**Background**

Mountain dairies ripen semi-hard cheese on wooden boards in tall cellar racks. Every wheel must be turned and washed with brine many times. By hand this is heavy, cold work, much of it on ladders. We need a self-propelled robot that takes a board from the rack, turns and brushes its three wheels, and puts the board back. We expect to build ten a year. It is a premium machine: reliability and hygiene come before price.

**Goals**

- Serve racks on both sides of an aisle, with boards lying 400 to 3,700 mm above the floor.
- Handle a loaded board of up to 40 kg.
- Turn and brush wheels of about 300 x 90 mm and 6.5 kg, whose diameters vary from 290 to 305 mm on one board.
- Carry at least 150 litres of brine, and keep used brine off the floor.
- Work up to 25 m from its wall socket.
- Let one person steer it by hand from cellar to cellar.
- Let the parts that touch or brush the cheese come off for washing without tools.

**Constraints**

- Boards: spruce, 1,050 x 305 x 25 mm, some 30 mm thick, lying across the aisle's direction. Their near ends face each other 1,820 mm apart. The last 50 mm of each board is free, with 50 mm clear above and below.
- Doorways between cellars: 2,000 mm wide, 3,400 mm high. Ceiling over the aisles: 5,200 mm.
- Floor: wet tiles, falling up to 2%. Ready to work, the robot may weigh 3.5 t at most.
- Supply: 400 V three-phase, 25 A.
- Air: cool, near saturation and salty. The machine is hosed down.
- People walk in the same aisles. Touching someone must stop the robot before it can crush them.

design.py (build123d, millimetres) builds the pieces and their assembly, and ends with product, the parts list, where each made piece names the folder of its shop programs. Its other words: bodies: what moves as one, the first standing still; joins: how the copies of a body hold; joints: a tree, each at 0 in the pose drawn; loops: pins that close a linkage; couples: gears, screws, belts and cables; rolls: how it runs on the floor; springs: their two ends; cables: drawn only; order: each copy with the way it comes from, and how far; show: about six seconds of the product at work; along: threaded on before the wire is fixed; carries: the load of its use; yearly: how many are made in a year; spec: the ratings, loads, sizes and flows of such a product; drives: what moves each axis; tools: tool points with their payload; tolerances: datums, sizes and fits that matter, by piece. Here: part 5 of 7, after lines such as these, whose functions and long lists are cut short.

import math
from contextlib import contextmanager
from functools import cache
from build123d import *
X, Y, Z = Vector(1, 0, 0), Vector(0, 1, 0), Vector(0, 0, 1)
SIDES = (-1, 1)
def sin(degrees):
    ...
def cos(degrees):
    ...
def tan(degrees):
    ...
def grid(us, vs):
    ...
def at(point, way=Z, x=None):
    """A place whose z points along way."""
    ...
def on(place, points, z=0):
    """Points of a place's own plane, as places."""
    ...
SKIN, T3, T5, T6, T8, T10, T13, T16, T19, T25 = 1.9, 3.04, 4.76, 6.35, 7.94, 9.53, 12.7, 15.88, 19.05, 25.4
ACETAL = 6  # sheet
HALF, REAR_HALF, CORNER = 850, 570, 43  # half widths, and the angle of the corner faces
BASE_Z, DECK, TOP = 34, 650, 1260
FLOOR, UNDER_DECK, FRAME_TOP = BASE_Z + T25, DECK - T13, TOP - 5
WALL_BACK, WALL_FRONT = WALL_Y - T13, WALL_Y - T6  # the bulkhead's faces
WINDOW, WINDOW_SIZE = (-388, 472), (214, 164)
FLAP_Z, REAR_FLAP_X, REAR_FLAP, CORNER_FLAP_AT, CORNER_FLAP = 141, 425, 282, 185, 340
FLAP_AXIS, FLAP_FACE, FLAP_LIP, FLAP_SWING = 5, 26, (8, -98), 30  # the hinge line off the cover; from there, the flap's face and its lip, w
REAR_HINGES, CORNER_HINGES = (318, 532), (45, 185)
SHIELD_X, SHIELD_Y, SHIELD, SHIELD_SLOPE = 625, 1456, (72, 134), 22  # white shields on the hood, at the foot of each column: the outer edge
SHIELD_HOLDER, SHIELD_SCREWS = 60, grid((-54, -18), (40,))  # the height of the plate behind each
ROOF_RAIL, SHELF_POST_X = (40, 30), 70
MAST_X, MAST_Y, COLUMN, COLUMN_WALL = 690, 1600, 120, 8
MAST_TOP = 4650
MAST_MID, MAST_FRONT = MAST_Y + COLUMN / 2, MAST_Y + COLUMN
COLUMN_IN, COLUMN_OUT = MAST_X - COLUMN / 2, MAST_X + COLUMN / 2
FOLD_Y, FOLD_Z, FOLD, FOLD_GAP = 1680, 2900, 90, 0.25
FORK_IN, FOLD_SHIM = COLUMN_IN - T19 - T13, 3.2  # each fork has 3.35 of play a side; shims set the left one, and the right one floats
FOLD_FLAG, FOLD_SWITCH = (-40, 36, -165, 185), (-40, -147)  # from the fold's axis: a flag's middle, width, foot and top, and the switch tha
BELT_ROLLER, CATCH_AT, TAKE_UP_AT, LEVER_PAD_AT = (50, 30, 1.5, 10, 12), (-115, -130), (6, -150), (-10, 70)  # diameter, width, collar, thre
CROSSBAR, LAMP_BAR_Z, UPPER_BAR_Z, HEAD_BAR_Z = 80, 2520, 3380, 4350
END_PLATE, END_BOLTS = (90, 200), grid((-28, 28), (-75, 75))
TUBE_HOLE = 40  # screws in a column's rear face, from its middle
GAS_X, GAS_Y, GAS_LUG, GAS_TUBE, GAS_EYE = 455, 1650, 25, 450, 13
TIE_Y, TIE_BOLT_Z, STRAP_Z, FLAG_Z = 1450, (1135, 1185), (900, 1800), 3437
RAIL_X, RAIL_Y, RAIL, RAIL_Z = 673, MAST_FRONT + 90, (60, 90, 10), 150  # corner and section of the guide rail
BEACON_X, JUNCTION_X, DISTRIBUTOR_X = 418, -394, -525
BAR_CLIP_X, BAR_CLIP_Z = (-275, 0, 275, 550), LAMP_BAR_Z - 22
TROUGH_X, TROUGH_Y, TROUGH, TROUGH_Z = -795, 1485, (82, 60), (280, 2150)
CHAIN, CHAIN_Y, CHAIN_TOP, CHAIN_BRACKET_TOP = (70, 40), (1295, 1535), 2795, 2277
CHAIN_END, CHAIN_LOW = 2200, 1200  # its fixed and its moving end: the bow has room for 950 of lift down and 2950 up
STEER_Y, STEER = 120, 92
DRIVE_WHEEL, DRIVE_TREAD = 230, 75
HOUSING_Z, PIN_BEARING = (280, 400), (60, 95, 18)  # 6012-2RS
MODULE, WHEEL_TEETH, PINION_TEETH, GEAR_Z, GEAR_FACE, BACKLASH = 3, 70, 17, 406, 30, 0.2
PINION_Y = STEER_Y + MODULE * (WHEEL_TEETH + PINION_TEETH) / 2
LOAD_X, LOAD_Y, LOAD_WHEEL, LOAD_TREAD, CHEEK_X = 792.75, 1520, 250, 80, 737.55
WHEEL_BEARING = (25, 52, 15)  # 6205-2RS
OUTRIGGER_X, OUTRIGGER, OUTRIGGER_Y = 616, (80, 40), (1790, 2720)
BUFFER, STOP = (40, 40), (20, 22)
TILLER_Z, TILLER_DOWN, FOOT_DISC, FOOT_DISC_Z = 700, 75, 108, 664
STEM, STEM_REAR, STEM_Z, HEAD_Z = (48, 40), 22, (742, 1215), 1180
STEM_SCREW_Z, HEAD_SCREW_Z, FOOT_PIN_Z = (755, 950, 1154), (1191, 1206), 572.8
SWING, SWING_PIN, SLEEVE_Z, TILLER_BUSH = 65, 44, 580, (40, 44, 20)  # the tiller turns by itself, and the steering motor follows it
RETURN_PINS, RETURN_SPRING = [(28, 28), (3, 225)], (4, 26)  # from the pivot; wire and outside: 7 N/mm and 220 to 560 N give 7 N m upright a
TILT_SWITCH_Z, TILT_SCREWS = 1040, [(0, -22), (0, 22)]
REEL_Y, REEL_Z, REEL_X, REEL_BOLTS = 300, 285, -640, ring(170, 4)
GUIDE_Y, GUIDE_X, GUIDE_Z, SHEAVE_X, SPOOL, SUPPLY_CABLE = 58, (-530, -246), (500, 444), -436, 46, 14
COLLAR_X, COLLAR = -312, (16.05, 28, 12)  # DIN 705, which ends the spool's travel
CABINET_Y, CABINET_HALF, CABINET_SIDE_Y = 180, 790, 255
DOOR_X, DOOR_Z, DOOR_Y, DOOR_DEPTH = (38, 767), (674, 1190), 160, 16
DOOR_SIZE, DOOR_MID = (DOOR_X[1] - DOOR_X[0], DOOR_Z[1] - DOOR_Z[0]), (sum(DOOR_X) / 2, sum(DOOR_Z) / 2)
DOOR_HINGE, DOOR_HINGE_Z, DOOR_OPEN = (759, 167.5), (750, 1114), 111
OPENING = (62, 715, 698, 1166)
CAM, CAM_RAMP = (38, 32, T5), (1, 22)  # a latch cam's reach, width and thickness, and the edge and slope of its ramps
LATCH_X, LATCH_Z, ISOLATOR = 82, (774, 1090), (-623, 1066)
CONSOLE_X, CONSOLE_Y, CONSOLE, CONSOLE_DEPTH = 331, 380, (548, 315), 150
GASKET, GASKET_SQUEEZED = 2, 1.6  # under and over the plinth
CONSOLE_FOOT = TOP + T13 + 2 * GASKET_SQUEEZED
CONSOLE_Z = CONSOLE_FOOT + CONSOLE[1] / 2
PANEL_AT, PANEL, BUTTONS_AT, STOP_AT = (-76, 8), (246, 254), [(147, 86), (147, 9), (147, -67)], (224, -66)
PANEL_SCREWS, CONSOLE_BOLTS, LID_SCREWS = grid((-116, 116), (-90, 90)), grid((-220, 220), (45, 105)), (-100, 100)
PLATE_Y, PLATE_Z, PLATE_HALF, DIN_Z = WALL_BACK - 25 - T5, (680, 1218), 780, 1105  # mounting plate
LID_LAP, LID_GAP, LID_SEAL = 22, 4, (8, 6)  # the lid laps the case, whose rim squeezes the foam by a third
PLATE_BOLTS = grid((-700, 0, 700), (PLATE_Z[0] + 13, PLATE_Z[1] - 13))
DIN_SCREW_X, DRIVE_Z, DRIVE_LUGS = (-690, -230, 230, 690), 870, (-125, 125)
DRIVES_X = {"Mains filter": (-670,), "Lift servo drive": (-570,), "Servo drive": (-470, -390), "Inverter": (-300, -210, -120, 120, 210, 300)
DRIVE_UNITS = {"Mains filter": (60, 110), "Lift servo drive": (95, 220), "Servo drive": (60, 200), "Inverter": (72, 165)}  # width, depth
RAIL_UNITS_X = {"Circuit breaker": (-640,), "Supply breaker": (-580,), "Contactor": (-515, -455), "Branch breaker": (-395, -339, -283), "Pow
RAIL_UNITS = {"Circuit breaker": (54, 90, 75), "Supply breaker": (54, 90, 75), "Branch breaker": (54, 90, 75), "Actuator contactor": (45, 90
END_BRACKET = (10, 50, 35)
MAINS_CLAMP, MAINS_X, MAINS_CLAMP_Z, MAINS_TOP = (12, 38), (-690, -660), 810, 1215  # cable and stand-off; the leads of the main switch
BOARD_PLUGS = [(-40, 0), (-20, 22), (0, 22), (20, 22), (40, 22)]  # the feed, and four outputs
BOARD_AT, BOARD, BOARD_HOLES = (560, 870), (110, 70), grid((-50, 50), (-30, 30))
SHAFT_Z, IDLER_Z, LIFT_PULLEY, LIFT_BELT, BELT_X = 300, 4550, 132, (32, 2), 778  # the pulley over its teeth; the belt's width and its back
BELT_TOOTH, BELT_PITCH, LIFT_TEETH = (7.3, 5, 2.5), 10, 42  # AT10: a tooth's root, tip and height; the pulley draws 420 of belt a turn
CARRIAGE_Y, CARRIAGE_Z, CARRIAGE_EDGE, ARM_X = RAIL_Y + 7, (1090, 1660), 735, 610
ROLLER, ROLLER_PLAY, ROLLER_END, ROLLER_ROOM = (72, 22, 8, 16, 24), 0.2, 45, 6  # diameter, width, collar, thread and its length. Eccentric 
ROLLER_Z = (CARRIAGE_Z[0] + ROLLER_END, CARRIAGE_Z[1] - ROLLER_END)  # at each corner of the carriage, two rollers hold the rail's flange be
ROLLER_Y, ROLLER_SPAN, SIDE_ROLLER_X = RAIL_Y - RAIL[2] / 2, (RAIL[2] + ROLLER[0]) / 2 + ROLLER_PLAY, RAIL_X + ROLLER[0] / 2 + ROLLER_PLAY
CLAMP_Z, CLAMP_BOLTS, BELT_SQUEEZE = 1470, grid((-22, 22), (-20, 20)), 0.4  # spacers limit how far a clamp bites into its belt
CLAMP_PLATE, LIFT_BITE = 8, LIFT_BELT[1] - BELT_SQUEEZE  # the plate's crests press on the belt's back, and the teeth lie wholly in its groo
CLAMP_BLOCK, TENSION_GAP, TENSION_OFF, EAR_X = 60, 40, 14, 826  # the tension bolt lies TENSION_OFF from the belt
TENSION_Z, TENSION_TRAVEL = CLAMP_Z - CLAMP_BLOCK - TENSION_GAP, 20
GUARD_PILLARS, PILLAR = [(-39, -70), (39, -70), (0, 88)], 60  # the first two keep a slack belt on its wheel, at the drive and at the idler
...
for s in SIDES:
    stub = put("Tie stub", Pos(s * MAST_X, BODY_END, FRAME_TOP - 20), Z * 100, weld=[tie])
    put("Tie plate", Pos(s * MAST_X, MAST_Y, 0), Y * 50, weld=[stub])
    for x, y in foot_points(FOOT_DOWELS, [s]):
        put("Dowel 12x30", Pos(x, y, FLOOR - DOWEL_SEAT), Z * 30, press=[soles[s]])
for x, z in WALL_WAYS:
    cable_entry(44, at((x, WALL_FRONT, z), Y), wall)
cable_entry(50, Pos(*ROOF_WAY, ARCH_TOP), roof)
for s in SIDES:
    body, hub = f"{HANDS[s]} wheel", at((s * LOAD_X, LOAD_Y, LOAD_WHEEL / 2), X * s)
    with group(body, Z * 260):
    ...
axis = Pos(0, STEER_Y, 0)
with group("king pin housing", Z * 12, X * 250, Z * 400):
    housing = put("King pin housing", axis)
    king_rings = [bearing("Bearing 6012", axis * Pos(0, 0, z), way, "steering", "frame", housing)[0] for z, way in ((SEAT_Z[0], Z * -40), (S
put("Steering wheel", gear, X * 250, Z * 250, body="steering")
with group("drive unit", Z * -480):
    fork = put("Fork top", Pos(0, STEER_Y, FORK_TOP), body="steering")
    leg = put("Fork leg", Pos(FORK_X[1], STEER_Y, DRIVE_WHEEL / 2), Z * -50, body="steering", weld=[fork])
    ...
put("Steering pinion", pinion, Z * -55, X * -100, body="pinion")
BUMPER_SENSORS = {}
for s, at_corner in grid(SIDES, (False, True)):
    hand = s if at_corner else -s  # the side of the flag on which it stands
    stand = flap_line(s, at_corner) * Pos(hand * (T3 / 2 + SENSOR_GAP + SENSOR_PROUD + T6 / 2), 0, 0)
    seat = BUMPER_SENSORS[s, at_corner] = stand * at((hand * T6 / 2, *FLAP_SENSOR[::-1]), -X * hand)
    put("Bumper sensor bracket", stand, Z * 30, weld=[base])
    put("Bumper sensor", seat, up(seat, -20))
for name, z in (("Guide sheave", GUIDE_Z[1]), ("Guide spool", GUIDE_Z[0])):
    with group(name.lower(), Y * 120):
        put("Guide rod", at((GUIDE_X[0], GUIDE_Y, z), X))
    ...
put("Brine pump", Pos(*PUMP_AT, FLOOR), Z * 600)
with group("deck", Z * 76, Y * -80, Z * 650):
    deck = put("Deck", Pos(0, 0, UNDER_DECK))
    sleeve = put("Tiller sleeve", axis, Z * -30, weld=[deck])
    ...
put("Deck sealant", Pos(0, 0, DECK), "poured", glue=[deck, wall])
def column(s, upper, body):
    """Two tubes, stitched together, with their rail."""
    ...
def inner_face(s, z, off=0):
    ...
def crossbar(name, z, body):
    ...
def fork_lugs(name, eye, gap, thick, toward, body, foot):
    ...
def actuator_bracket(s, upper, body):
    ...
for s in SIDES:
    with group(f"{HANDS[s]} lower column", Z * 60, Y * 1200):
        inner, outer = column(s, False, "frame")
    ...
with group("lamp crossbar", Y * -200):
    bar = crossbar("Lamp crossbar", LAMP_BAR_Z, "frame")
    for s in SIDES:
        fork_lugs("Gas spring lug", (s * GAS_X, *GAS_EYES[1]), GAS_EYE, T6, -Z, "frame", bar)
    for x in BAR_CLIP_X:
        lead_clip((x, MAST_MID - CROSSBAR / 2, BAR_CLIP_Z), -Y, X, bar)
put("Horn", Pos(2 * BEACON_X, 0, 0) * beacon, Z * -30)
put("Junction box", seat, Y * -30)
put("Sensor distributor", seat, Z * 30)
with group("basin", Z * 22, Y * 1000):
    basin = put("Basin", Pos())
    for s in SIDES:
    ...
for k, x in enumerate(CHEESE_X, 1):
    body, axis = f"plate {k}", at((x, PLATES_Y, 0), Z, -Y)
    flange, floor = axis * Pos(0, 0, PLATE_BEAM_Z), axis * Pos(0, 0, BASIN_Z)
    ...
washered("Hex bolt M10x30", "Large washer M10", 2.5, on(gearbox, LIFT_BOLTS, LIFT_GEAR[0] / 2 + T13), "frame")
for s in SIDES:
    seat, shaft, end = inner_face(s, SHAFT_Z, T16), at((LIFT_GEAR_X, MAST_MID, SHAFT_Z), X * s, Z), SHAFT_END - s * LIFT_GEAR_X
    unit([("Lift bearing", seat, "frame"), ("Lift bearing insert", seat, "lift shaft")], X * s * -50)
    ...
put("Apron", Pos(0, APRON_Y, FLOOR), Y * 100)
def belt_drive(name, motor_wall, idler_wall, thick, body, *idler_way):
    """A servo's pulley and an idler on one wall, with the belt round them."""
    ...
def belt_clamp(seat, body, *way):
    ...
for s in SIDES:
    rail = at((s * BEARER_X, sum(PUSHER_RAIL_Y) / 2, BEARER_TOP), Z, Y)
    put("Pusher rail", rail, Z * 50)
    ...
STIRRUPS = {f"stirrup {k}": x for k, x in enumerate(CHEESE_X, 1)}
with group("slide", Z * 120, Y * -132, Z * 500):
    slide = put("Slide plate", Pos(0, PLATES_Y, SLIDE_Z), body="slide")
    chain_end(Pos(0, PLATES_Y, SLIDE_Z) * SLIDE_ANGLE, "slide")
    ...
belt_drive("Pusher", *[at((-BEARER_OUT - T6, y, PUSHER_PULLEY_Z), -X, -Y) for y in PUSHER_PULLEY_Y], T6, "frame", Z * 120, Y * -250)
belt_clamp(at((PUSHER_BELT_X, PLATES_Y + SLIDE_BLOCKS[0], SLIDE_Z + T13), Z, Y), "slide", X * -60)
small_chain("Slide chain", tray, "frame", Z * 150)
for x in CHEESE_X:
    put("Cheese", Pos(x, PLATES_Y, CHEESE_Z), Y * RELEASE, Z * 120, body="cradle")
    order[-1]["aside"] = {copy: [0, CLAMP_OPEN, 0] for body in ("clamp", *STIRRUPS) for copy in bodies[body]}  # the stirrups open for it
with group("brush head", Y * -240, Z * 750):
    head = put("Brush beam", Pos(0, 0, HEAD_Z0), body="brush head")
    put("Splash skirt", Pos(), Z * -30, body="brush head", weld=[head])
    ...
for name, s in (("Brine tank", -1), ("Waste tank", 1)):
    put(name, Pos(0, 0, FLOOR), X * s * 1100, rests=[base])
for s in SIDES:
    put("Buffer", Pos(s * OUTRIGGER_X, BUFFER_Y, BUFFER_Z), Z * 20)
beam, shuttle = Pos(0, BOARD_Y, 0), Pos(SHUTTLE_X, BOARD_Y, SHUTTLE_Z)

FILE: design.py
with group("carriage", Z * 1900):
    channel, gantry = put("Extractor beam", beam, body="carriage"), []
    for s in SIDES:
        arm = put("Carriage arm", Pos(side(s, ARM_X, T13), 0, 0), Z * -150, body="carriage", weld=[channel])
        plate = put("Carriage plate", Pos(0, CARRIAGE_Y + T13 / 2, 0) * Rot(0, 0, 90 - 90 * s), Y * -50, body="carriage", weld=[arm])
        for t, z in zip(SIDES, ROLLER_Z):
            put("Roller plate", Pos(s * (ARM_X - T13 / 2), ROLLER_Y, z) * handed(t), X * s * -30, body="carriage", weld=[arm, plate])
        gantry.append(put("Gantry post", Pos(s * GANTRY_POST_X, GANTRY_Y, 0), Z * 50, body="carriage", weld=[arm]))
        put("Board sensor bracket", Pos(side(s, BOARD_EYE[0], T6), BOARD_Y + BOARD_EYE[1], BOARD_EYE[2]), Y * -60, body="carriage", weld=[channel])
        if s < 0:
            put("Chain arm", Pos(-EAR_X, 0, 0), X * -30, body="carriage", weld=[plate])
            earth_stud("carriage", at((-ARM_X - T13, CARRIAGE_BOX[0], CHAIN_LOW + 100), -X), arm, "carriage")
    bar = put("Gantry bar", at((0, GANTRY_Y, GANTRY_Z), X, Y), Z * 50, body="carriage", weld=gantry)
    put("Photocell bracket", Pos(EYE_AT[0], EYE_Y, EYE_AT[1]), Z * 50, body="carriage", weld=[bar])
    for s, post in zip(SIDES, gantry):
        put("Gantry brace", Pos(0, GANTRY_Y, GANTRY_UNDER) * Rot(0, 0, 90 - 90 * s), X * s * 60, body="carriage", weld=[bar, post])
        put("Crush sleeve", at((s * GANTRY_BOLT_X, GANTRY_Y, GANTRY_Z), Y), Y * 50, body="carriage", weld=[bar])
        seat = Pos(s * GANTRY_POST_X, GANTRY_Y - GANTRY_TUBE / 2, 0)
        put("Post fender", seat, Y * -30, body="carriage")
        screw("Button screw M5x12", [seat * Pos(0, -ACETAL, 0) * rear(0, z) for z in FENDER_SCREW_Z], "carriage")
    bolts = [at((s * GANTRY_BOLT_X, GANTRY_Y - BARRIER_TUBE / 2, GANTRY_Z), -Y) for s in SIDES]
    screw("Hex bolt M10x60", bolts, "carriage")
    for bolt in bolts:
        put("Lock nut M10", bolt * Pos(0, 0, -BARRIER_TUBE) * FLIP, Y * 25, body="carriage")
    seat = at((EYE_AT[0], EYE_Y, EYE_AT[1]), -Y, X)
    with group("photocell", Y * -80):
        put("Photocell holder", seat, body="carriage")
        put("Photocell", seat * Pos(0, 0, T5), Y * -30, body="carriage")
    screw("Button screw M5x12", on(seat, EYE_SCREWS, T5), "carriage")
    for s in SIDES:
        put("Board sensor", at((s * (BOARD_EYE[0] + T6), BOARD_Y + BOARD_EYE[1], BOARD_EYE[2]), X * s, Z), X * s * 30, body="carriage")
    seat = at((-ARM_X - T13, *CARRIAGE_BOX), -X, -Z)
    put("Sensor distributor", seat, X * -30, body="carriage")
    screw("Cap screw M5x16", on(seat, DISTRIBUTOR_SCREWS, 8), "carriage")
    chain_end(Pos(-EAR_X, 0, 0) * LIFT_ANGLE, "carriage")
    for s, (level, z) in grid(SIDES, list(zip(("lower", "upper"), ROLLER_Z))):
        seats = {face: at((s * ARM_X, ROLLER_Y + t * ROLLER_SPAN, z), X * s) for face, t in zip(("rear", "front"), SIDES)}
        seats["side"] = at((s * SIDE_ROLLER_X, CARRIAGE_Y, z), -Y)
        for face, seat in seats.items():
            roller("Track roller", f"{level} {HANDS[s]} {face} roller", seat, "carriage", up(seat, ROLLER[4] + 3), *[Z * math.copysign(90, z - CLAMP_Z)] * (face == "front"))
            put("Thin nut M16", seat * Pos(0, 0, -T13) * FLIP, up(seat, -30), body="carriage")
    floor = beam * Pos(0, 0, BEAM_Z[0] + T5)
    put("Extractor rail", floor, Z * 150, body="carriage")
    screw("Cap screw M5x16", on(floor, rail_screws(EXTRACTOR_RAIL), 10), "carriage")
    rail_ends = [floor * Pos(s * (EXTRACTOR_RAIL + STOP[0]) / 2, 0, 0) for s in SIDES]
    put("End stop", rail_ends[0], Z * 150, body="carriage")
    small_chain("Shuttle chain", floor * Pos(SHUTTLE_CHAIN[1], SHUTTLE_CHAIN_Y), "carriage", Z * 150)
    with group("shuttle", X * 1750):
        cable_entry(20, shuttle * SHUTTLE_ENTRY, put("Shuttle", shuttle, body="shuttle"), "shuttle")
        chain_end(shuttle * SHUTTLE_ANGLE, "shuttle")
        for s in SIDES:
            put("Guide block", shuttle * Pos(s * SHUTTLE_BLOCK, 0, -GUIDE_HEIGHT), Z * -20, body="shuttle")
            screw("Cap screw M5x16", on(shuttle * Pos(s * SHUTTLE_BLOCK, 0, T6), BLOCK_SCREWS), "shuttle")
        for s in SIDES:
            body, jaw = f"{HANDS[s]} gripper", Pos(SHUTTLE_X + s * GRIPPER_X, BOARD_Y, BOARD_Z - GRIP * (s < 0))
            with group(body, Y * 90):
                unit([("Gripper cylinder", shuttle * Pos(s * GRIPPER_X, 0, T6) * Rot(0, 0, 90 - 90 * s), "shuttle"), ("Gripper cylinder rod", jaw * Pos(0, 0, -T6), body)])
                put("Gripper jaw", jaw * Rot(0, 0, 90 - 90 * s), Z * 20, body=body)
                screw("Cap screw M8x20", [jaw], body)
            screw("Cap screw M5x16", on(shuttle * Pos(s * GRIPPER_X, 0, 0) * FLIP, CYLINDER_SCREWS), "shuttle")
    put("End stop", rail_ends[1], Z * 150, body="carriage")
    seat = beam * extractor_wall(PULLEY_HALF)
    put("Earthing spring", seat, Y * -20, Z * 100, body="carriage")
    screw("Button screw M4x8", on(seat, LEAF_SCREWS, LEAF[1]), "carriage")
    belt_drive("Extractor", *[beam * extractor_wall(s * PULLEY_HALF) for s in (1, -1)], T5, "carriage", Z * 100)
    belt_clamp(shuttle * Pos(0, EXTRACTOR_BELT_Y, T6), "shuttle", X * 280, Y * -42, Z * 150)
    for s in SIDES:
        top = Pos(0, BOARD_Y + s * SUPPORT_Y, BEAM_Z[1] + SUPPORT[1])
        put("Board support", top, Z * 50, body="carriage")
        screw("Countersunk screw M5x25", on(top, grid(SUPPORT_SCREW_X, (0,)), -SUPPORT_SINK), "carriage")
put("Energy chain", Pos(TROUGH_X, 0, 0), Z * 1000)
screw("Button screw M6x12", [at((TROUGH_X + u, CHAIN_Y[0] + 5, z), Y) for u, z in CHAIN_SCREWS])

# ---- Upper mast, struts and lift belts
for s in SIDES:
    put("Fold sleeve", at((s * MAST_X, FOLD_Y, FOLD_Z), X), Z * 80)
with group("upper mast", Z * 300):
    for s in SIDES:
        with group(f"{HANDS[s]} upper column", *[X * s * 100] * (s > 0)):
            inner, outer = column(s, True, "upper mast")
            cap = Pos(s * MAST_X, MAST_MID, MAST_TOP + T13 / 2) * handed(s)
            put("Column cap", cap, Z * 30, body="upper mast", weld=[inner, outer])
            for z in (UPPER_BAR_Z, HEAD_BAR_Z):
                put("Crossbar pad", inner_face(s, z), X * s * -30, body="upper mast", weld=[inner])
            for t, tube in zip(SIDES, (inner, outer)):
                x = MAST_X + t * (COLUMN + T19) / 2 - T19 / 2
                spacer = put("Cheek spacer", Pos(side(s, x, T19), MAST_MID, FOLD_Z + 155), X * s * t * 30, body="upper mast", weld=[tube])
                fork = put("Upper cheek", Pos(side(s, x + (T19 if t > 0 else -T13), T13), FOLD_Y, FOLD_Z), X * s * t * 30, body="upper mast", weld=[spacer])
                if t < 0:
                    put("Fold flag", Pos(side(s, FORK_IN - T10, T10), FOLD_Y, FOLD_Z), X * s * -30, body="upper mast", weld=[fork])
            x = COLUMN_OUT + T19 + T13
            pad = put("Lever pad", Pos(side(s, x, T16), FOLD_Y + LEVER_PAD_AT[0], FOLD_Z + LEVER_PAD_AT[1]), X * s * 30, body="upper mast", weld=[fork])
            put("Take-up lever", Pos(side(s, x + T16, T13), FOLD_Y, FOLD_Z), X * s * 30, body="upper mast", weld=[pad])
            end_washer(at((s * (FORK_IN - T10), FOLD_Y + FOLD_SWITCH[0], FOLD_Z + FOLD_SWITCH[1]), -X * s), "upper mast")  # the switch's target
            roller("Belt roller", f"{HANDS[s]} take-up roller", at((s * (x + T16), FOLD_Y + TAKE_UP_AT[0], FOLD_Z + TAKE_UP_AT[1]), -X * s), "upper mast", X * s * -20)
            put("Buffer", at((s * (MAST_X + BUFFER_AT[0]), MAST_MID + BUFFER_AT[1], MAST_TOP), -Z), Z * -20, body="upper mast")
            actuator_bracket(s, True, "upper mast")
        if s < 0:
            with group("upper crossbar", X * 100):
                bar = crossbar("Crossbar", UPPER_BAR_Z, "upper mast")
                for t in SIDES:
                    fork_lugs("Gas spring lug", (t * GAS_X, *GAS_EYES[0]), GAS_EYE, T6, Y, "upper mast", bar)
            with group("head crossbar", X * 100):
                crossbar("Crossbar", HEAD_BAR_Z, "upper mast")
        screw("Hex bolt M10x25", [h for z in (UPPER_BAR_Z, HEAD_BAR_Z) for h in on(inner_face(s, z, T16), END_BOLTS, T13)], "upper mast")
    put("Chain flag", Pos(-MAST_X, MAST_Y, FLAG_Z), Y * -50, body="upper mast")
    screw("Button screw M8x12", [at((-MAST_X + s * TUBE_HOLE, MAST_Y - T3, FLAG_Z), -Y) for s in SIDES], "upper mast")
    for s in SIDES:
        body, hub = f"{HANDS[s]} idler", at((s * BELT_X, MAST_MID, IDLER_Z), X * s)
        put("Idler axle", hub * Pos(0, 0, COLUMN_IN - BELT_X), X * s * -180, body="upper mast")
        put("Idler spacer", hub * Pos(0, 0, COLUMN_OUT - BELT_X), X * s * 60, body="upper mast")
        with group(body, X * s * 60):
            idler = put("Lift idler", hub, body=body)
            for z in (-WHEEL_BEARING[2], 0):
                bearing("Bearing 6205", hub * Pos(0, 0, z), X * s * 45, "upper mast", body, idler)
        end_washer(hub * Pos(0, 0, WHEEL_BEARING[2]), "upper mast")
STRUTS = {}  # body: upper eye, lower eye, stroke
for s in SIDES:
    pin = at((s * FORK_IN, FOLD_Y, FOLD_Z), X * s)
    for z in (T13, FORK - T13 - FOLD_SHIM) * (s < 0):
        put("Fold shim", pin * Pos(0, 0, z), Y * 50, body="upper mast")
    put("Fold pin", pin, X * s * -190, body="upper mast")
    end_washer(pin * Pos(0, 0, FOLD_PIN), "upper mast")
    for name, pin_name, clip, x, eyes, stroke, grip in (("Fold actuator", "Actuator pin", "E-clip 9", MAST_X, ACTUATOR_EYES, ACTUATOR_STROKE, ACTUATOR_FORK), ("Gas spring", "Gas spring pin", "E-clip 6", GAS_X, GAS_EYES, GAS_STROKE, GAS_FORK)):
        body, (top, low) = f"{HANDS[s]} {name.lower()}", [Vector(s * x, *eye) for eye in eyes]
        STRUTS[body] = top, low, stroke
        unit([(name, at(top, top - low, X), body), (name + " rod", at(top, top - low, X), body + " rod")], Y * -120)
        for eye, holder in ((top, "upper mast"), (low, "frame")):
            put(pin_name, at(eye - X * s * grip / 2, X * s), X * s * -(grip + 8), body=holder)
            put(clip, at(eye + X * s * (grip / 2 + 0.32), X * s, Y), Y * -25, body=holder)
    put("Lift belt", at((s * BELT_X, MAST_MID, (SHAFT_Z + IDLER_Z) / 2), X, Z), "wound")
    upper, lower = [at((s * BELT_X, CARRIAGE_Y, z), -Y, X) for z in (CLAMP_Z, TENSION_Z)]
    with group(f"{HANDS[s]} tensioner", Z * 400):
        put("Tension block", lower, body="carriage")
        screw("Hex bolt M10x120", [lower * TENSION_SEAT], "carriage")
        put("Lock nut M10", lower * TENSION_SEAT * Pos(0, 0, -CLAMP_BLOCK) * FLIP, Z * 60, body="carriage")
        put("Lock nut M10", upper * TENSION_SEAT, Z * 35, body="carriage")
        put("Lift clamp block", upper, Z * 25, body="carriage")
    for seat in (upper, lower):
        bite = seat * Pos(0, 0, BLOCK_THICK + LIFT_BITE)
        for place in on(bite * FLIP, CLAMP_BOLTS):
            put("Spacer ring 6x1.6", place, Y * -4, X * s * 100, body="carriage")
        put("Lift clamp plate", bite, Y * -1, X * s * 100, body="carriage")
    screw("Cap screw M6x110", on(upper * FLIP, CLAMP_BOLTS, T13), "carriage")
    washered("Cap screw M6x100", "Washer M6", 1.6, on(lower * FLIP, CLAMP_BOLTS), "carriage")
    washered("Hex bolt M10x30", "Large washer M10", 2.5, [lower * FLIP * Pos(0, 0, T13)], "carriage")
    for z, t, body in ((SHAFT_Z, 1, "frame"), (IDLER_Z, -1, "upper mast")):
        pillars = [at((s * COLUMN_OUT, MAST_MID + u, z + t * v), X * s) for u, v in GUARD_PILLARS]
        for seat in pillars:
            put("Guard pillar", seat, X * s * 12, body=body)
        put("Pulley guard", Pos(s * (COLUMN_OUT + PILLAR + SKIN / 2), MAST_MID, z) * handed(t) * Pos(-SKIN / 2, 0, 0), X * s * 20, Y * 200, body=body)
        screw("Flanged screw M6x10", [seat * Pos(0, 0, PILLAR + SKIN) for seat in pillars], body)

# ---- Electrics


def panel(x, z):
    """A place on the mounting plate."""
    return at((x, PLATE_Y, z), -Y, X)


for x, z in PLATE_BOLTS:
    put("Plate pillar", at((x, WALL_BACK, z), -Y), Y * -12)
earth_stud("plate", panel(PLATE_HALF - 55, DIN_Z), put("Mounting plate", Pos(), Y * -100))
earth_stud("chassis", at((PLATE_HALF + 32, WALL_BACK, 880), -Y), wall)
screw("Cap screw M6x12", [panel(*spot) for spot in PLATE_BOLTS])
for name, xs in DRIVES_X.items():
    for x in xs:
        put(name, panel(x, DRIVE_Z), Y * -50)
screw("Button screw M5x8", [panel(x, DRIVE_Z + v) * Pos(0, 0, 3) for xs in DRIVES_X.values() for x in xs for v in DRIVE_LUGS])
rail = put("DIN rail", panel(0, DIN_Z), Y * -30)
screw("Button screw M5x8", [panel(x, DIN_Z) * Pos(0, 0, 1) for x in DIN_SCREW_X])
for name, xs in RAIL_UNITS_X.items():
    for x in xs:
        put(name, panel(x, DIN_Z), Y * -30, snap=[rail])
for name, s in grid(("Power supply", "Controller"), SIDES):  # the heavy units can't creep along the rail
    put("End bracket", panel(RAIL_UNITS_X[name][0] + s * (RAIL_UNITS[name][0] + END_BRACKET[0]) / 2, DIN_Z), Y * -30, snap=[rail])
for seat in on(panel(*BOARD_AT), BOARD_HOLES):
    put("Board pillar", seat, Y * -15)
put("Signal board", panel(*BOARD_AT) * Pos(0, 0, 12), Y * -30)
screw("Cap screw M3x6", on(panel(*BOARD_AT), BOARD_HOLES, 13.6))


# ---- Cabinet, doors and console
def panel_device(name, seat, thick, body="frame", collar=None, nut="Panel nut"):
    if collar:
        put(collar[0], seat, up(seat, 10), body=body)
    put(name, seat * Pos(0, 0, collar[1] if collar else 0), up(seat, 55), body=body)
    put(nut, seat * Pos(0, 0, -thick) * FLIP, up(seat, -50), body=body)


console = at((CONSOLE_X, CONSOLE_Y, CONSOLE_Z), -Y, X)
LATCHES = {}  # body: its door, its place
put("Roof seal", Pos(0, WALL_BACK - ROOF_RAIL[0] / 2, FRAME_TOP), Z * 10, glue=[roof_rail])
with group("cabinet", Z * 4, Y * -420):
    shell = put("Cabinet shell", Pos())
    lid = put("Cabinet roof", Pos(0, 0, TOP - SKIN), Z * 30, weld=[shell])
    for s in SIDES:
        put("Door rim", at((s * sum(OPENING[:2]) / 2, CABINET_Y, DOOR_MID[1]), -Y, X), Y * -30, weld=[shell])
    put("Cable clamp 12", at((-500, CABINET_Y + SKIN, MAINS_TOP), Y, X), Y * 20, weld=[shell])
    cable_entry(12, at((0, CABINET_Y + SKIN, TILLER_WAY_Z), Y), shell)
    for s in SIDES:
        body = f"{HANDS[s]} door"
        earth_stud(f"{HANDS[s]} jamb", at((s * 765, CABINET_Y + SKIN, 810), Y), shell)
        with group(body, Y * -120):
            leaf = put(f"{HANDS[s].title()} door", at((s * DOOR_MID[0], DOOR_Y, DOOR_MID[1]), Y, X), body=body)
            earth_stud(body, at((s * 640, DOOR_Y + SKIN, 860), Y), leaf, body)
            for z in DOOR_HINGE_Z:
                pin = Pos(s * DOOR_HINGE[0], DOOR_HINGE[1], z) * handed(s)
                joins.append([unit([("Door hinge", pin, "frame"), ("Door hinge leaf", pin, body)], Y * 30)[1], leaf, "weld"])
            if s < 0:
                for x in MAINS_X:
                    put("Cable clamp 12", at((x, DOOR_Y + SKIN, MAINS_CLAMP_Z), Y, Z), Y * 20, body=body, weld=[leaf])
            put("Door seal", at((s * sum(OPENING[:2]) / 2, DOOR_Y + SKIN, DOOR_MID[1]), Y, X), Y * 30, body=body, glue=[leaf])
            for level, z in zip(("lower", "upper"), LATCH_Z):
                latch, seat = f"{level} {HANDS[s]} latch", at((s * LATCH_X, DOOR_Y, z), -Y, -X * s)
                LATCHES[latch] = body, seat
                unit([("Latch", seat, body), ("Latch insert", seat, latch)], Y * -35)
                put("Panel nut", seat * Pos(0, 0, -SKIN) * FLIP, Y * 35, body=body)
            if s < 0:
                panel_device("Isolator knob", at((ISOLATOR[0], DOOR_Y, ISOLATOR[1]), -Y, X), SKIN, body, ("Isolator plate", 6), "Isolator switch")
    screw("Button screw M5x8", hinge_screws())
    for latch, (_, seat) in LATCHES.items():
        put("Latch cam", seat * Pos(0, 0, -LATCH_GRIP - CAM[2]), Y * 15, body=latch)
        screw("Button screw M5x8", [seat * Pos(0, 0, -LATCH_GRIP - CAM[2]) * FLIP], latch)
    put("Plinth gasket", Pos(CONSOLE_X, CONSOLE_Y, TOP), Z * 30)
    put("Console plinth", Pos(CONSOLE_X, CONSOLE_Y, TOP + GASKET_SQUEEZED), Z * 30)
    put("Plinth gasket", Pos(CONSOLE_X, CONSOLE_Y, CONSOLE_FOOT - GASKET), Z * 30)
    case = put("Console case", console * FLIP, Z * 30)
    cable_entry(40, at((CONSOLE_X, CONSOLE_Y + CONSOLE_DEPTH / 2, TOP - SKIN), -Z), lid)
    cable_entry(40, Pos(CONSOLE_X, CONSOLE_Y + CONSOLE_DEPTH / 2, CONSOLE_FOOT + SKIN), case)
    screw("Hex bolt M6x30", on(Pos(CONSOLE_X, CONSOLE_Y, CONSOLE_FOOT + SKIN), CONSOLE_BOLTS))
    for u, v in CONSOLE_BOLTS:
        put("Lock nut M6", at((CONSOLE_X + u, CONSOLE_Y + v, TOP - SKIN), -Z), Z * -20)
    seat = console * Pos(*PANEL_AT)
    joins.append([*unit([("Operator panel", seat, "frame"), ("Panel screen", seat * Pos(*SCREEN_AT, 6), "frame")], Y * -60), "glue"])
    screw("Button screw M4x8", on(seat * FLIP, PANEL_SCREWS, SKIN))
    for colour, spot in zip(("Green", "Red", "Amber"), BUTTONS_AT):
        panel_device(f"{colour} button", console * Pos(*spot), SKIN)
    panel_device("Stop button", console * Pos(*STOP_AT), SKIN, collar=("Stop collar", 2))
    lid_seats = [console * at((s * CONSOLE[0] / 2, v, 10 - CONSOLE_DEPTH), X * s) for s in SIDES for v in LID_SCREWS]
    for seat in lid_seats:
        put("Clinch nut M4", seat * Pos(0, 0, -SKIN) * FLIP, up(seat, -10), press=[case])
    with group("console lid", Y * 40):
        back = console * Pos(0, 0, -CONSOLE_DEPTH - LID_GAP - SKIN)
        cover = put("Console lid", back)
        put("Lid seal", back * Pos(0, 0, SKIN), Y * -30, glue=[cover])
    screw("Button screw M4x8", [seat * Pos(0, 0, SKIN) for seat in lid_seats])
screw("Flanged screw M6x8", [flank(s, *h) for s in SIDES for h in CABINET_SCREWS])

# ---- Tiller
axis, pivot = Pos(0, STEER_Y, 0), Pos(0, STEER_Y, TILLER_Z)
LUG_X = STEM[0] / 2 - T3 - 2
with group("tiller foot", Z * 110):
    foot = put("Tiller foot", axis, body="tiller foot")
    lugs = [put("Tiller lug", Pos(side(s, LUG_X - T13, T13), 0, 0) * pivot, Z * 30, body="tiller foot", weld=[foot]) for s in SIDES]
    low, high = [pivot.position + Vector(0, *pin) for pin in RETURN_PINS]
    spring = put("Return spring", at(low, high - low, X), Z * 40, body="tiller foot")
    springs.append({"copy": spring, "from": ["tiller foot", list(low)], "to": ["tiller", list(high)]})
    put("Dowel 8x36", at(low - X * 18, X), X * 45, body="tiller foot", press=lugs)
    put("Dowel 12x30", axis * Pos(0, -SWING_PIN, FOOT_DISC_Z - 30), Z * -20, body="tiller foot", press=[foot])
cross_pin("Spring pin 10x50", axis, FOOT_PIN_Z, 50, "tiller foot", foot, -1)
put("Tiller sensor", axis * Pos(0, 0, SLEEVE_Z), Z * -45, X * 250)
screw("Set screw M6x10", [axis * at((40, 0, SLEEVE_Z + 8), X)], then=[X * 200, Z * -50])
for s in SIDES:
    put("Friction washer", pivot * at((s * LUG_X, 0, 0), X * s), X * s * 10, body="tiller foot")
with group("tiller", Z * 100):
    put("Tiller stem", pivot, body="tiller")
    put("Stem strip", pivot * Pos(0, T3 - STEM_REAR, 0), Y * 50, body="tiller")
    screw("Button screw M5x12", [at((0, STEER_Y - STEM_REAR, z), -Y) for z in STEM_SCREW_Z], "tiller")
    seat = at((0, STEER_Y + T3 + T6 - STEM_REAR, TILT_SWITCH_Z), Y, -X)
    put("Tilt switch", seat, Y * 40, body="tiller")
    screw("Cap screw M3x16", on(seat, TILT_SCREWS, 11), "tiller")
    head = Pos(0, STEER_Y, HEAD_Z)
    unit([("Tiller head", head, "tiller"), ("Belly button", head, "tiller"), *[("Throttle", head * at((s * 66, 0, 154), X * s, Y * s), "tiller") for s in SIDES]], Z * 60)
    screw("Button screw M5x12", [at((0, STEER_Y - STEM_REAR - 3, z), -Y) for z in HEAD_SCREW_Z], "tiller")
screw("Hex bolt M10x60", [pivot * at((STEM[0] / 2, 0, 0), X)], "tiller")
put("Lock nut M10", pivot * at((-STEM[0] / 2, 0, 0), -X), X * -20, body="tiller")
put("Return pin", at(high + X * STEM[0] / 2, -X), X * 60, body="tiller")
put("E-clip 6", at(high - X * (STEM[0] / 2 + 0.32), -X, Z), Z * -25, body="tiller")

# ---- Covers and bumpers
FLAPS = {}  # body: its hinge line

for s in SIDES:
    put(f"{HANDS[s].title()} corner cover", Pos(), Vector(s, -0.4, 0) * 80)
    screw("Flanged screw M6x8", CORNER_SCREWS[s] + [flank(s, *h) for h in CORNER_SIDE_SCREWS])
    with group(f"{HANDS[s]} rear cover", Vector(s * 0.4, -1, 0) * 80):
        cover = put(f"{HANDS[s].title()} rear cover", Pos())
        for at_corner, name, hinges in ((False, "Rear flap", [rear(s * x, FLAP_Z) for x in REAR_HINGES]), (True, "Corner flap", [corner(s, u, FLAP_Z) for u in CORNER_HINGES])):
            body, off = f"{HANDS[s]} {name.lower()}", Pos(0, 0, FLAP_AXIS)
            middle = FLAPS[body] = flap_line(s, at_corner)
            with group(body, up(middle, 70)):
                strip = put(name, middle, body=body)
                put("Flap flag", middle, up(middle, -30), body=body, weld=[strip])
                for seat in hinges:
                    fixed, leaf = unit([("Flap hinge", seat * off, "frame"), ("Flap hinge leaf", seat * off, body)], up(seat, -30))
                    joins.extend([[leaf, strip, "weld"], [fixed, cover, "weld"]])
        if s < 0:
            put("Window edging", rear(*WINDOW), Y * -20, glue=[cover])
    screw("Flanged screw M6x8", REAR_SCREWS[s])
    skin = Pos(side(s, HALF - SKIN, SKIN), 0, 0)
    with group(f"{HANDS[s]} lower cover", X * s * 80):
        put("Lower side cover", skin)
        put("Rack sensor", flank(s, *RACK_SENSOR_AT), X * s * 20)
        screw("Button screw M6x12", on(flank(s, *RACK_SENSOR_AT) * FLIP, RACK_SENSOR_SCREWS, SKIN))
    with group(f"{HANDS[s]} upper cover", X * s * 80):
        put("Upper side cover", skin)
        put("Handle", flank(s, HANDLE_SCREWS[0][0], (HANDLE_SCREWS[0][1] + HANDLE_SCREWS[1][1]) / 2), X * s * 20)
        screw("Button screw M6x12", [flank(s, *h) * FLIP * Pos(0, 0, SKIN) for h in HANDLE_SCREWS])
    screw("Flanged screw M6x8", [flank(s, *h) for h in LOWER_SCREWS + UPPER_SCREWS])
with group("hood", Z * 100):
    hood = put("Hood", Pos())
    for y in HOOD_RIB_Y:
        put("Hood rib", Pos(0, y, TOP - SKIN - HOOD_RIB / 2), Z * -40, weld=[hood])
    for s in SIDES:
        seat, hand = Pos(s * SHIELD_X, SHIELD_Y, TOP), Rot(0, 0, 90 - 90 * s)
        put("Shield holder", seat * Pos(0, T6 / 2, 0) * hand, Z * 30, weld=[hood])
        put("Mast shield", seat * Pos(0, -ACETAL / 2, 0) * hand, Y * -30)
        screw("Button screw M5x12", [seat * Pos(0, -ACETAL, 0) * rear(s * u, v) for u, v in SHIELD_SCREWS])
screw("Flanged screw M6x8", [flank(s, *h) for s in SIDES for h in HOOD_SCREWS])

# ---- Front barrier, and a board of cheeses
with group("barrier", Y * 150):
    sill = put("Barrier sill", at((0, BARRIER_Y, SILL_Z + BARRIER_TUBE / 2), X, Y))
    for s, u in grid(SIDES, SILL_BOLTS):
        put("Crush sleeve", Pos(s * OUTRIGGER_X + u, BARRIER_Y, SILL_Z + BARRIER_TUBE / 2), Z * 50, weld=[sill])
    uprights = [put("Barrier post", Pos(s * (BARRIER_HALF - BARRIER_TUBE / 2), BARRIER_Y, MID_RAIL_Z), Z * 50, weld=[sill]) for s in SIDES]
    put("Barrier rail", at((0, BARRIER_Y, MID_RAIL_Z), X, Y), Y * 60, weld=uprights)
    put("Barrier top", at((0, BARRIER_Y, BARRIER_TOP - BARRIER_TUBE / 2), X, Y), Z * 50, weld=uprights)
    for z in (450, 900, 1300):
        lead_clip((BARRIER_TUBE / 2 - BARRIER_HALF, BARRIER_Y - BARRIER_TUBE / 2, z), -Y, Z, uprights[0])
sill_bolts = [at((s * OUTRIGGER_X + u, BARRIER_Y, FLOOR), -Z) for s in SIDES for u in SILL_BOLTS]
screw("Hex bolt M10x100", sill_bolts)
for bolt in sill_bolts:
    put("Lock nut M10", bolt * Pos(0, 0, -BARRIER_TUBE - OUTRIGGER[1]) * FLIP, Z * 25)
for name, z in zip(("Lower pane", "Upper pane"), PANE_Z):
    pane_seat = at((0, BARRIER_Y + BARRIER_TUBE / 2, z), Y, -X)
    put(name, pane_seat, Y * 50)
    screw("Flanged screw M5x10", on(pane_seat, PANE_SCREWS, PANE_THICK))
panel_device("Stop button", pane_seat * Pos(*PANE_STOP_AT, PANE_THICK), PANE_THICK, collar=("Stop collar", 2))
put("Front bumper", Pos(0, OUTRIGGER_Y[1] + T13, BUMPER_Z), Y * 50)
washered("Cap screw M6x25", "Large washer M6", 1.6, [Pos(0, OUTRIGGER_Y[1], BUMPER_Z) * head for head in bumper_screws()], "frame")
board = put("Cheese board", Pos(0, BOARD_Y, BOARD_Z), X * 1400, body="shuttle")
for x in CHEESE_X:
    put("Cheese", Pos(x, BOARD_Y, BOARD_Z + CHEESE_BOARD[2]), Z * 120, body="shuttle", rests=[board])


# ======== Axes
def hinge(name, on_, point, axis_, range_=None, moves=None, **more):
    return {"name": name, "type": "hinge", "on": on_, "moves": moves or name, "at": list(point), "axis": list(axis_), **({"range": list(range_)} if range_ else {}), **more}


def sliding(name, on_, moves, point, axis_, range_, **more):
    return {"name": name, "type": "slide", "on": on_, "moves": moves, "at": list(point), "axis": list(axis_), "range": list(range_), **more}


def drive(joint, case, output, rated, peak, speed, brake=False):
    return {"joint": joint, "by": [case, output], "rated": rated, "peak": peak, "speed": speed, "brake": brake}


def degrees_per_mm(teeth):
    """Of a toothed pulley, for each mm of its belt."""
    return 360 / (teeth * BELT_PITCH)


BRUSHES = [(f"{kind} brush {k}", point) for kind, offset in (("disc", DISC_AT), ("side", SIDE_AT)) for k, point in enumerate(head_points(offset), 1)]
joints = [
    hinge("steering", "frame", (0, STEER_Y, HOUSING_Z[1]), Z, (-STEER, STEER)),
    hinge("travel", "steering", (0, STEER_Y, DRIVE_WHEEL / 2), X, moves="drive wheel"),
    hinge("pinion", "frame", (0, PINION_Y, GEAR_Z), Z),
    hinge("tiller swing", "frame", (0, STEER_Y, DECK), Z, (-SWING, SWING), "tiller foot", holds_by="hand", after={"tiller": 45}),
    hinge("tiller", "tiller foot", (0, STEER_Y, TILLER_Z), X, (0, TILLER_DOWN)),  # let go, it springs upright; the tilt switch frees the brake from 10 to 65 degrees only
    *[hinge(f"{HANDS[s]} wheel", "frame", (s * LOAD_X, LOAD_Y, LOAD_WHEEL / 2), X) for s in SIDES],
    hinge("reel", "frame", (REEL_X, REEL_Y, REEL_Z), X),
    sliding("cable guide", "frame", "cable guide", (SHEAVE_X, GUIDE_Y, GUIDE_Z[0]), X, (GUIDE_X[0] + SPOOL / 2 - SHEAVE_X, COLLAR_X - (COLLAR[2] + SPOOL) / 2 - SHEAVE_X), holds_by="load"),  # sheave and spool also turn on their rods, each by itself
    hinge("fold", "frame", (0, FOLD_Y, FOLD_Z), X, (0, FOLD), "upper mast"),  # with the carriage on its buffers; the lift belts then lie taut over the catch and take-up rollers; they are drawn straight
    *[hinge(body, "upper mast", top, X) for body, (top, low, stroke) in STRUTS.items()],
    *[sliding(body + " rod", body, body + " rod", top, (top - low).normalized(), (0, stroke)) for body, (top, low, stroke) in STRUTS.items()],
    sliding("lift", "frame", "carriage", (0, RAIL_Y, CLAMP_Z), Z, LIFT),
    hinge("lift shaft", "frame", (0, MAST_MID, SHAFT_Z), X),
    *[hinge(name, body, seat.position, up(seat)) for name, (body, seat) in ROLLERS.items()],
    *[hinge(f"{HANDS[s]} idler", "upper mast", (s * BELT_X, MAST_MID, IDLER_Z), X) for s in SIDES],
    sliding("extractor", "carriage", "shuttle", (SHUTTLE_X, BOARD_Y, SHUTTLE_Z), X, (-SHUTTLE_END - SHUTTLE_X, EXTRACT)),
    *[hinge(name, "carriage", (s * PULLEY_HALF, BOARD_Y + EXTRACTOR_BELT_Y, EXTRACTOR_PULLEY_Z), Y) for name, s in (("extractor pulley", 1), ("extractor idler", -1))],
    sliding("left gripper", "shuttle", "left gripper", (SHUTTLE_X - GRIPPER_X, BOARD_Y, BOARD_Z), Z, (0, GRIP)),
    sliding("right gripper", "shuttle", "right gripper", (SHUTTLE_X + GRIPPER_X, BOARD_Y, BOARD_Z), Z, (-GRIP, 0)),  # both close by GRIP_RESERVE more on a thinner board; the board is drawn fast to the shuttle
    sliding("pusher", "frame", "slide", (0, PLATES_Y, SLIDE_Z), Y, PUSH),
    *[hinge(name, "frame", (PUSHER_BELT_X, y, PUSHER_PULLEY_Z), X) for name, y in zip(("pusher pulley", "pusher idler"), PUSHER_PULLEY_Y)],
    hinge("turner", "slide", (0, PLATES_Y, TURNER_Z), X, (0, 180), "cradle", after={"pusher": TO_PLATES}),
    hinge("turner sprocket", "slide", (SPROCKET_X, PLATES_Y + TURNER_MOTOR_AT[0], TURNER_MOTOR_AT[1]), X),
    sliding("clamp", "cradle", "clamp", (0, PLATES_Y + MOVING_BAR_Y, TURNER_Z), Y, (0, CLAMP_OPEN)),  # in work it closes by up to CLAMP_RESERVE more, and each stirrup yields to its own wheel, of 285 to 310; the wheels are drawn rigid and fast to the cradle
    *[sliding(body, "clamp", body, (x, PLATES_Y + BAR_Y, TURNER_Z), Y, (0, FLOAT)) for body, x in STIRRUPS.items()],
    *[hinge(f"plate {k}", "frame", (x, PLATES_Y, PLATE_TOP), Z) for k, x in enumerate(CHEESE_X, 1)],
    sliding("brush feed", "frame", "brush head", (0, FEED_POST_Y, HEAD_Z0), Z, (-FEED, 0)),  # past FEED_TOUCH a released wheel lies 2 lower and the bristles bend on it; both are drawn unmoved
    *[hinge(name, "brush head", (*point, HEAD_Z0), Z) for name, point in BRUSHES],
    *[hinge(f"{HANDS[s]} door", "frame", (s * DOOR_HINGE[0], DOOR_HINGE[1], DOOR_MID[1]), Z * s, (0, DOOR_OPEN), holds_by="hand", after={latch: 90 for latch in LATCHES if HANDS[s] in latch}) for s in SIDES],
    *[hinge(latch, door_, seat.position, Y, holds_by=[f"Latch cam-{k}", "Cabinet shell-1"]) for k, (latch, (door_, seat)) in enumerate(LATCHES.items(), 1)],
    *[hinge(body, "frame", seat.position, Plane(seat).x_dir, (-120, FLAP_SWING), holds_by=[f"Flap hinge-{2 * k + 1}", f"Flap hinge leaf-{2 * k + 1}"]) for k, (body, seat) in enumerate(FLAPS.items())],
]

couples = [
    {"follows": "pinion", "drive": "steering", "ratio": -WHEEL_TEETH / PINION_TEETH, "between": ["Steering pinion-1", "Steering wheel-1"]},
    {"follows": "lift shaft", "drive": "lift", "ratio": degrees_per_mm(LIFT_TEETH), "between": ["Lift pulley-1", "Lift clamp plate-1"], "belt": "Lift belt-1"},
    *[{"follows": f"{HANDS[s]} idler", "drive": "lift shaft", "between": [f"Lift idler-{k}", f"Lift pulley-{k}"], "belt": f"Lift belt-{k}"} for k, s in enumerate(SIDES, 1)],
    {"follows": "pusher pulley", "drive": "pusher", "ratio": degrees_per_mm(PULLEY_TEETH), "between": ["Belt pulley-1", "Belt clamp-1"], "belt": "Pusher belt-1"},
    {"follows": "pusher idler", "drive": "pusher pulley", "between": ["Idler wheel-1", "Belt pulley-1"], "belt": "Pusher belt-1"},
    {"follows": "extractor pulley", "drive": "extractor", "ratio": -degrees_per_mm(PULLEY_TEETH), "between": ["Belt pulley-2", "Belt clamp-2"], "belt": "Extractor belt-1"},
    {"follows": "extractor idler", "drive": "extractor pulley", "between": ["Idler wheel-2", "Belt pulley-2"], "belt": "Extractor belt-1"},
    {"follows": "turner sprocket", "drive": "turner", "between": ["Sprocket-1", "Sprocket-2"], "belt": "Turner chain-1"},
]

drives = [
    drive("travel", "Hub gearmotor-1", "Hub gearmotor output-1", 290, 580, 150, True),  # toward the tiller the controller allows 25 degrees a second, from which it stops in 10; a flap that has tripped its sensor gives 45 more
    drive("steering", "Steering gearmotor-1", "Steering gearmotor shaft-1", 300, 500, 30, True),
    drive("fold", "Fold actuator-1", "Fold actuator rod-1", 5500, 6000, 2, True),  # 2 x 8 kN at the lever of the folded mast, 348, where the weight asks most; upright it is 130. One actuator is named for both
    drive("lift", "Lift gearmotor-1", "Lift gearmotor hub-1", 3300, 6600, 800, True),
    drive("extractor", "Extractor servo-1", "Extractor servo shaft-1", 700, 1400, 800),
    *[drive(f"{HANDS[s]} gripper", f"Gripper cylinder-{k}", f"Gripper cylinder rod-{k}", 600, 700, 30, True) for k, s in enumerate(SIDES, 1)],
    drive("pusher", "Pusher servo-1", "Pusher servo shaft-1", 380, 760, 400),  # on its four ball blocks the loaded slide asks 40 N, and 110 N more at 1 m/s2
    drive("turner", "Turner gearmotor-1", "Turner gearmotor shaft-1", 150, 220, 90, True),
    drive("clamp", "Clamp cylinder-1", "Clamp cylinder rod-1", 800, 1000, 50, True),  # two cylinders in step; one is named for both
    *[drive(f"plate {k}", f"Plate gearmotor-{k}", f"Plate gearmotor shaft-{k}", 25, 40, 350) for k in (1, 2, 3)],
    drive("brush feed", "Feed cylinder-1", "Feed cylinder rod-1", 2000, 2600, 150, True),  # two cylinders in step; one is named for both
    *[drive(name, f"Brush gearmotor-{k}", f"Brush gearmotor shaft-{k}", 8, 14, 1680) for k, (name, _) in enumerate(BRUSHES, 1)],
]

GREY, ORANGE, BLACK, EARTH, HOSE = "#8a8d90 rubber", "#e8701a rubber", "black rubber", "#9acd32 rubber", "#cfe3ee rubber"
UNIT_DEPTH = {name: size[2] for name, size in RAIL_UNITS.items()}
LEFT_DECK, MID_DECK, RIGHT_DECK = DECK_WAYS
LEFT_LOW, LEFT_HIGH, RIGHT_LOW, RIGHT_HIGH, LEFT_SIDE, RIGHT_SIDE, SUCTION_WAY, PRESSURE_WAY = WALL_WAYS
AISLE_Y, DUCT_Z, BEHIND_TANKS, RISER_X, RISER_Y = 262, DECK + 50, TANK_Y[1] + 45, TROUGH_X + 58, MAST_Y - 70
UNDER_CARRIAGE = (1870, CARRIAGE_Z[0] - 12)  # where leads cross under it, clear of the buffers


def cable(d, finish, *legs):
    """legs: corners, which are rounded; a body's name holds for the corners after it."""
    corners, body, through = [], "frame", []
    for leg in legs:
        body = leg if isinstance(leg, str) else body
        corners += [] if isinstance(leg, str) else [(body, Vector(leg))]
    runs = [b - a for (_, a), (_, b) in zip(corners, corners[1:])]
    for k, (body, point) in enumerate(corners):
        before, after = runs[max(k - 1, 0)], runs[min(k, len(runs) - 1)]
        room = min(before.length / (1 if k == 1 else 2), after.length / (1 if k == len(runs) - 1 else 2)) - 0.5
        cut = min((4 * d + 10) * tan(before.get_angle(after) / 2), room)
        for way, shift in ((before.normalized(), -cut), (after.normalized(), cut))[: 1 + (cut > 0.1)]:
            through.append([body, [round(v, 1) for v in point + way * shift], [round(v, 3) for v in way]])
    return {"d": d, "finish": finish, "through": through}


def slot(k, radius=13):
    """The k-th of six places side by side in a way."""
    return radius * cos(60 * k), radius * sin(60 * k)


def under_drive(name, n=0, y=430, drop=0):
    x = DRIVES_X[name][n]
    return [(x, y, DRIVE_Z + DRIVE_LUGS[0] + 12), (x, y, DUCT_Z - drop)]


POWER, TORQUE_OFF, BUS = 60, -45, -85  # a drive's three plugs, from its middle


def drive_plug(name, n=0, aside=0, level=POWER):
    x = DRIVES_X[name][n] + aside
    return [(x, PLATE_Y - DRIVE_UNITS[name][1] - 10, DRIVE_Z + level), (x, AISLE_Y - 20, DRIVE_Z + level)]


def unit_plug(name, n=0, aside=0, rise=0, y=AISLE_Y):
    x = RAIL_UNITS_X[name][n] + aside
    return [(x, PLATE_Y - UNIT_DEPTH[name], DIN_Z + rise), (x, y, DIN_Z + rise)]


def from_unit(name, n=0, aside=0, y=AISLE_Y):
    """Down from a unit on the rail, in front of the drives."""
    plug = unit_plug(name, n, aside, -8, y)
    return [*plug, (*plug[1][:2], DUCT_Z)]


def link(d, start, end, finish=BLACK):
    return cable(d, finish, *start, *end[::-1])


def daisy_chain(d, start, units, level, finish=BLACK):
    """From a unit on the rail to one drive after the other."""
    return [link(d, start, drive_plug(*units[0], -8, level), finish), *[link(d, drive_plug(*a, 8, level), drive_plug(*b, -8, level), finish) for a, b in zip(units, units[1:])]]


def down(way, k, z):
    """Through the deck, down to z."""
    u, v = slot(k, 16)
    return [(way[0] + u, way[1] + v, DUCT_Z), (way[0] + u, way[1] + v, z)]


def forward(way, k, y):
    """Up from the deck and through the bulkhead, on to y."""
    u, v = slot(k)
    return [(way[0] + u, 420, DUCT_Z - 12), (way[0] + u, 420, way[1] + v), (way[0] + u, y, way[1] + v)]


def past_tank(s, k, y):
    """Through the deck and the bulkhead, and on between a tank and the side cover."""
    (deck, way), (u, v) = (LEFT_DECK, LEFT_SIDE) if s < 0 else (RIGHT_DECK, RIGHT_SIDE), slot(k)
    return [*down(deck, k, way[1] + v), (way[0] + u, 440, way[1] + v), (way[0] + u, y, way[1] + v)]


def up_mast(k, z):
    """From the cabinet along the left side, and up beside the chain trough."""
    u, v = slot(k)
    side_x, high, y = LEFT_HIGH[0] + u - 60, LEFT_HIGH[1] + v, RISER_Y + 12 * k
    return [*forward(LEFT_HIGH, k, 620), (side_x, 720, high), (side_x, 1390, high), (RISER_X, 1470, high), (RISER_X, y, high), (RISER_X, y, z)]


def through_chain(k):
    """Into the chain's fixed end, over its bow, and out along the carriage's left arm."""
    x, (back, front), sag = TROUGH_X - 17 + 16 * k, (CHAIN_Y[0] + CHAIN[1] / 2, CHAIN_Y[1] - CHAIN[1] / 2), TROUGH_Z[1] + 10 - 10 * k
    radius, out = (front - back) / 2, CHAIN_LOW + 60 + 16 * k
    lane = 9 - EAR_X
    bow = [(x, back + radius - radius * cos(a) / cos(7.5), CHAIN_TOP - CHAIN[1] / 2 - radius + radius * sin(a) / cos(7.5)) for a in (7.5 + 15 * n for n in range(12))]
    return [*up_mast(k, sag + 40), (RISER_X + 25, back, sag), (x, back, sag), *bow, "carriage", (x, front, out + 220), (lane, front, out + 110), (lane, front, out), (lane, 1850, out), (lane, UNDER_CARRIAGE[0] + 14 * k, UNDER_CARRIAGE[1])]


def to_slide(k, z):
    """Through the energy chain beside the right bearer, and up to z."""
    x, lane, turn = SLIDE_CHAIN_X - 5 + 11 * k, FEED_X - 25 - 13 * k, SLIDE_CHAIN[1] + 80 - 15 * k
    low, bow, out = TRAY_Z + SMALL_CHAIN[1] / 2, SLIDE_CHAIN[0] - SMALL_BEND, SLIDE_CHAIN[2] - 15 - 15 * k
    return [*forward(RIGHT_LOW, 3 + k, 600), (lane, 720, low), (lane, turn, low), (x, turn, low), (x, bow, low), "slide", (x, bow, low + 2 * SMALL_BEND), (x, out, low + 2 * SMALL_BEND), (x, out, z), (x, PLATES_Y + SLIDE_Y[0] - 10 * k, z)]


def to_grippers():
    """Up through the beam's floor, along the shuttle's energy chain, and in through the shuttle's web."""
    under, y, low, high = CARRIAGE_Z[0] - 12, BOARD_Y + SHUTTLE_CHAIN_Y, BEAM_Z[0] + T5 + SMALL_CHAIN[1] / 2, SHUTTLE_Z + SHUTTLE_WAY
    (x, hole_y), bow = BEAM_WAY, SHUTTLE_CHAIN[0] - SMALL_BEND
    return [(x, UNDER_CARRIAGE[0] + 14, under), (x, BOARD_Y + hole_y, under), (x, BOARD_Y + hole_y, low), (SHUTTLE_CHAIN[1] + 30, y, low), (bow, y, low), "shuttle", (bow, y, high), (SHUTTLE_X, y, high), (SHUTTLE_X, BOARD_Y - 30, high), (SHUTTLE_X + 18, BOARD_Y - 13, high - 3)]


def to_brush_head(k):
    """A hanging loop to the head's junction box."""
    x, u = HEAD_BOX_AT[0] - 20 + 40 * k, slot(4 + k)[0]
    return [*forward(LEFT_HIGH, 4 + k, 620), (x + u, 720, 900), (x, 900, 900), "brush head", (x, 900, HEAD_Z0 + 30), (x, HEAD_BOX_AT[1] - 36, HEAD_Z0 + 30)]


def chained(d, body, points, radius):
    """From motor to motor in a row."""
    return [cable(d, BLACK, body, (a[0] + radius, *a[1:]), ((a[0] + b[0]) / 2, a[1], a[2] - 20), (b[0] - radius, *b[1:])) for a, b in zip(points, points[1:])]


def to_fold_actuator(s):
    x, (y, z), clip = s * MAST_X, ACTUATOR_EYES[0], (BAR_FACE - STOP_LEAD[1], BAR_CLIP_Z)
    along_bar = [(JUNCTION_X + 75, BAR_FACE - 20, LAMP_BAR_Z - 8), (-150, BAR_FACE - 20, LAMP_BAR_Z - 40), (100, BAR_FACE - 18, LAMP_BAR_Z - 8), (330, BAR_FACE - 16, LAMP_BAR_Z - 30), (BAR_CLIP_X[-1] - 50, *clip), (BAR_CLIP_X[-1] + 44, *clip)]
    start = [(JUNCTION_X - 75, BAR_FACE - 12, LAMP_BAR_Z + 15)] if s < 0 else along_bar
    loop = [(x - s * 96, BAR_FACE - 30, LAMP_BAR_Z + 45), (x - s * 75, BAR_FACE - 40, FOLD_Z - 60), f"{HANDS[s]} fold actuator", (x - s * 130, y - 40, FOLD_Z - 20), (x - s * 110, y - 64, z - 150), (x - s * 28, y - 64, z - 150)]
    return cable(6, GREY, *start, *loop)


def to_horn():
    """Sags from clip to clip."""
    y, z = BAR_FACE - STOP_LEAD[1], BAR_CLIP_Z
    run = [point for x in BAR_CLIP_X[:-1] for point in ((x - 25, y, z), (x + 25, y, z), (x + 130, y - 3, z - 22))]
    return cable(6, GREY, (JUNCTION_X + 75, y, z), *run[1:-1], (BEACON_X, BAR_FACE - 40, LAMP_BAR_Z - 52), (BEACON_X, BAR_FACE - 2, LAMP_BAR_Z - 52))

def to_fold_switch(s):
    """The right one's lead runs along the far side of the crossbar."""
    switch, x, z = Vector(s * (COLUMN_IN - T13 - 4), FOLD_Y + FOLD_SWITCH[0], FOLD_Z + FOLD_SWITCH[1] - 11), DISTRIBUTOR_X + 12 * s, LAMP_BAR_Z + CROSSBAR / 2 + 54
    far = [(570, BAR_FACE + CROSSBAR + 3, z + 50), (570, BAR_FACE + CROSSBAR + 3, LAMP_BAR_Z), (x, BAR_FACE + CROSSBAR + 3, LAMP_BAR_Z), (x, BAR_FACE + CROSSBAR + 3, z + 50)]
    return cable(4, GREY, switch, switch - Z * 45, *far * (s > 0), (x, BAR_FACE - 14, z + 50), (x, BAR_FACE - 14, z), (x, MAST_MID - 28, z))


def to_sensor(s, at_corner):
    seat, k = BUMPER_SENSORS[s, at_corner], 4 + at_corner
    tail, drop = seat.position - up(seat, 37), down(DECK_WAYS[1 + s], k, 470)
    x = drop[1][0]
    low = [(x, 300, 400), (x, 300, tail.Z)] if at_corner else [(x, 215, 400), (x, 215, 150), (s * 600, 130, 150), (s * 320, 110, 150)]
    return cable(5, GREY, *from_unit("Terminal strip", 0, 8 * k + 25 * (s > 0) - 60, AISLE_Y + 6 * k), *drop, *low, tail - up(seat, 35), tail)


def from_carriage_box(u, v, reach):
    """Out of one of the four sockets of the carriage's distributor."""
    socket = Vector(-ARM_X - T13 - v, CARRIAGE_BOX[0] + 28, CARRIAGE_BOX[1] + u)
    return [socket, socket + Y * reach]


BAR_FACE, GEAR_MID, PLATE_MOTOR_Z = MAST_MID - CROSSBAR / 2, HEAD_Z0 + T6 + 49, PLATE_BEAM_Z - 49
DISC_MOTORS, SIDE_MOTORS = [(x, y + 145, GEAR_MID) for x, y in head_points(DISC_AT)], [(x, y - 145, GEAR_MID) for x, y in head_points(SIDE_AT)]
PLATE_MOTORS = [(x, BEHIND_TANKS + 20, PLATE_MOTOR_Z) for x in CHEESE_X]
BUTTON_BACKS = [(CONSOLE_X + u, CONSOLE_Y + 45, CONSOLE_Z + v) for u, v in BUTTONS_AT]
NOZZLE_TOPS, HOSE_Y = [(x, y, HEAD_Z0 + 16) for x, y in head_points(NOZZLE_AT)], PLATES_Y + NOZZLE_AT[1] + 6
ISOLATOR_BACK, GUIDE_GAP, PORT = DOOR_Y + SKIN + 75, GUIDE_Z[1] + 37.2, (PUMP_AT[0] + PUMP_PORT[0], FLOOR + PUMP_PORT[2])
DOOR_LEAD_Y, SHELL_LEAD_Y = DOOR_Y + SKIN + MAINS_CLAMP[1], CABINET_Y + SKIN + MAINS_CLAMP[1]
OUTRIGGER_LEAD, POST_LEAD = (OUTRIGGER[0] / 2 - OUTRIGGER_X + STOP_LEAD[1], FLOOR + OUTRIGGER[1] / 2), (BARRIER_TUBE / 2 - BARRIER_HALF, BARRIER_Y - BARRIER_TUBE / 2 - STOP_LEAD[1])
FED_DRIVES = [(name, n) for name, xs in DRIVES_X.items() for n in range(len(xs))][1:]
STOP_BACK = (-PANE_STOP_AT[0], BARRIER_Y + BARRIER_TUBE / 2 + PANE_THICK - 43, PANE_Z[1] + PANE_STOP_AT[1])
EYE_TAIL, JACK_Z = (BOARD_EYE[0] + T6 - 20, BOARD_Y + BOARD_EYE[1], BOARD_EYE[2]), SHUTTLE_Z + T6 + GRIPPER_CASE - 24


def earth(name, off=30):
    tip, way = EARTH_STUDS[name]
    return [tip + way * off, tip]


def board_plug(n):
    x, z = BOARD_AT[0] + BOARD_PLUGS[n][0], BOARD_AT[1] + BOARD_PLUGS[n][1]
    return [(x, PLATE_Y - 24, z), (x, 400 - 12 * n, z)]
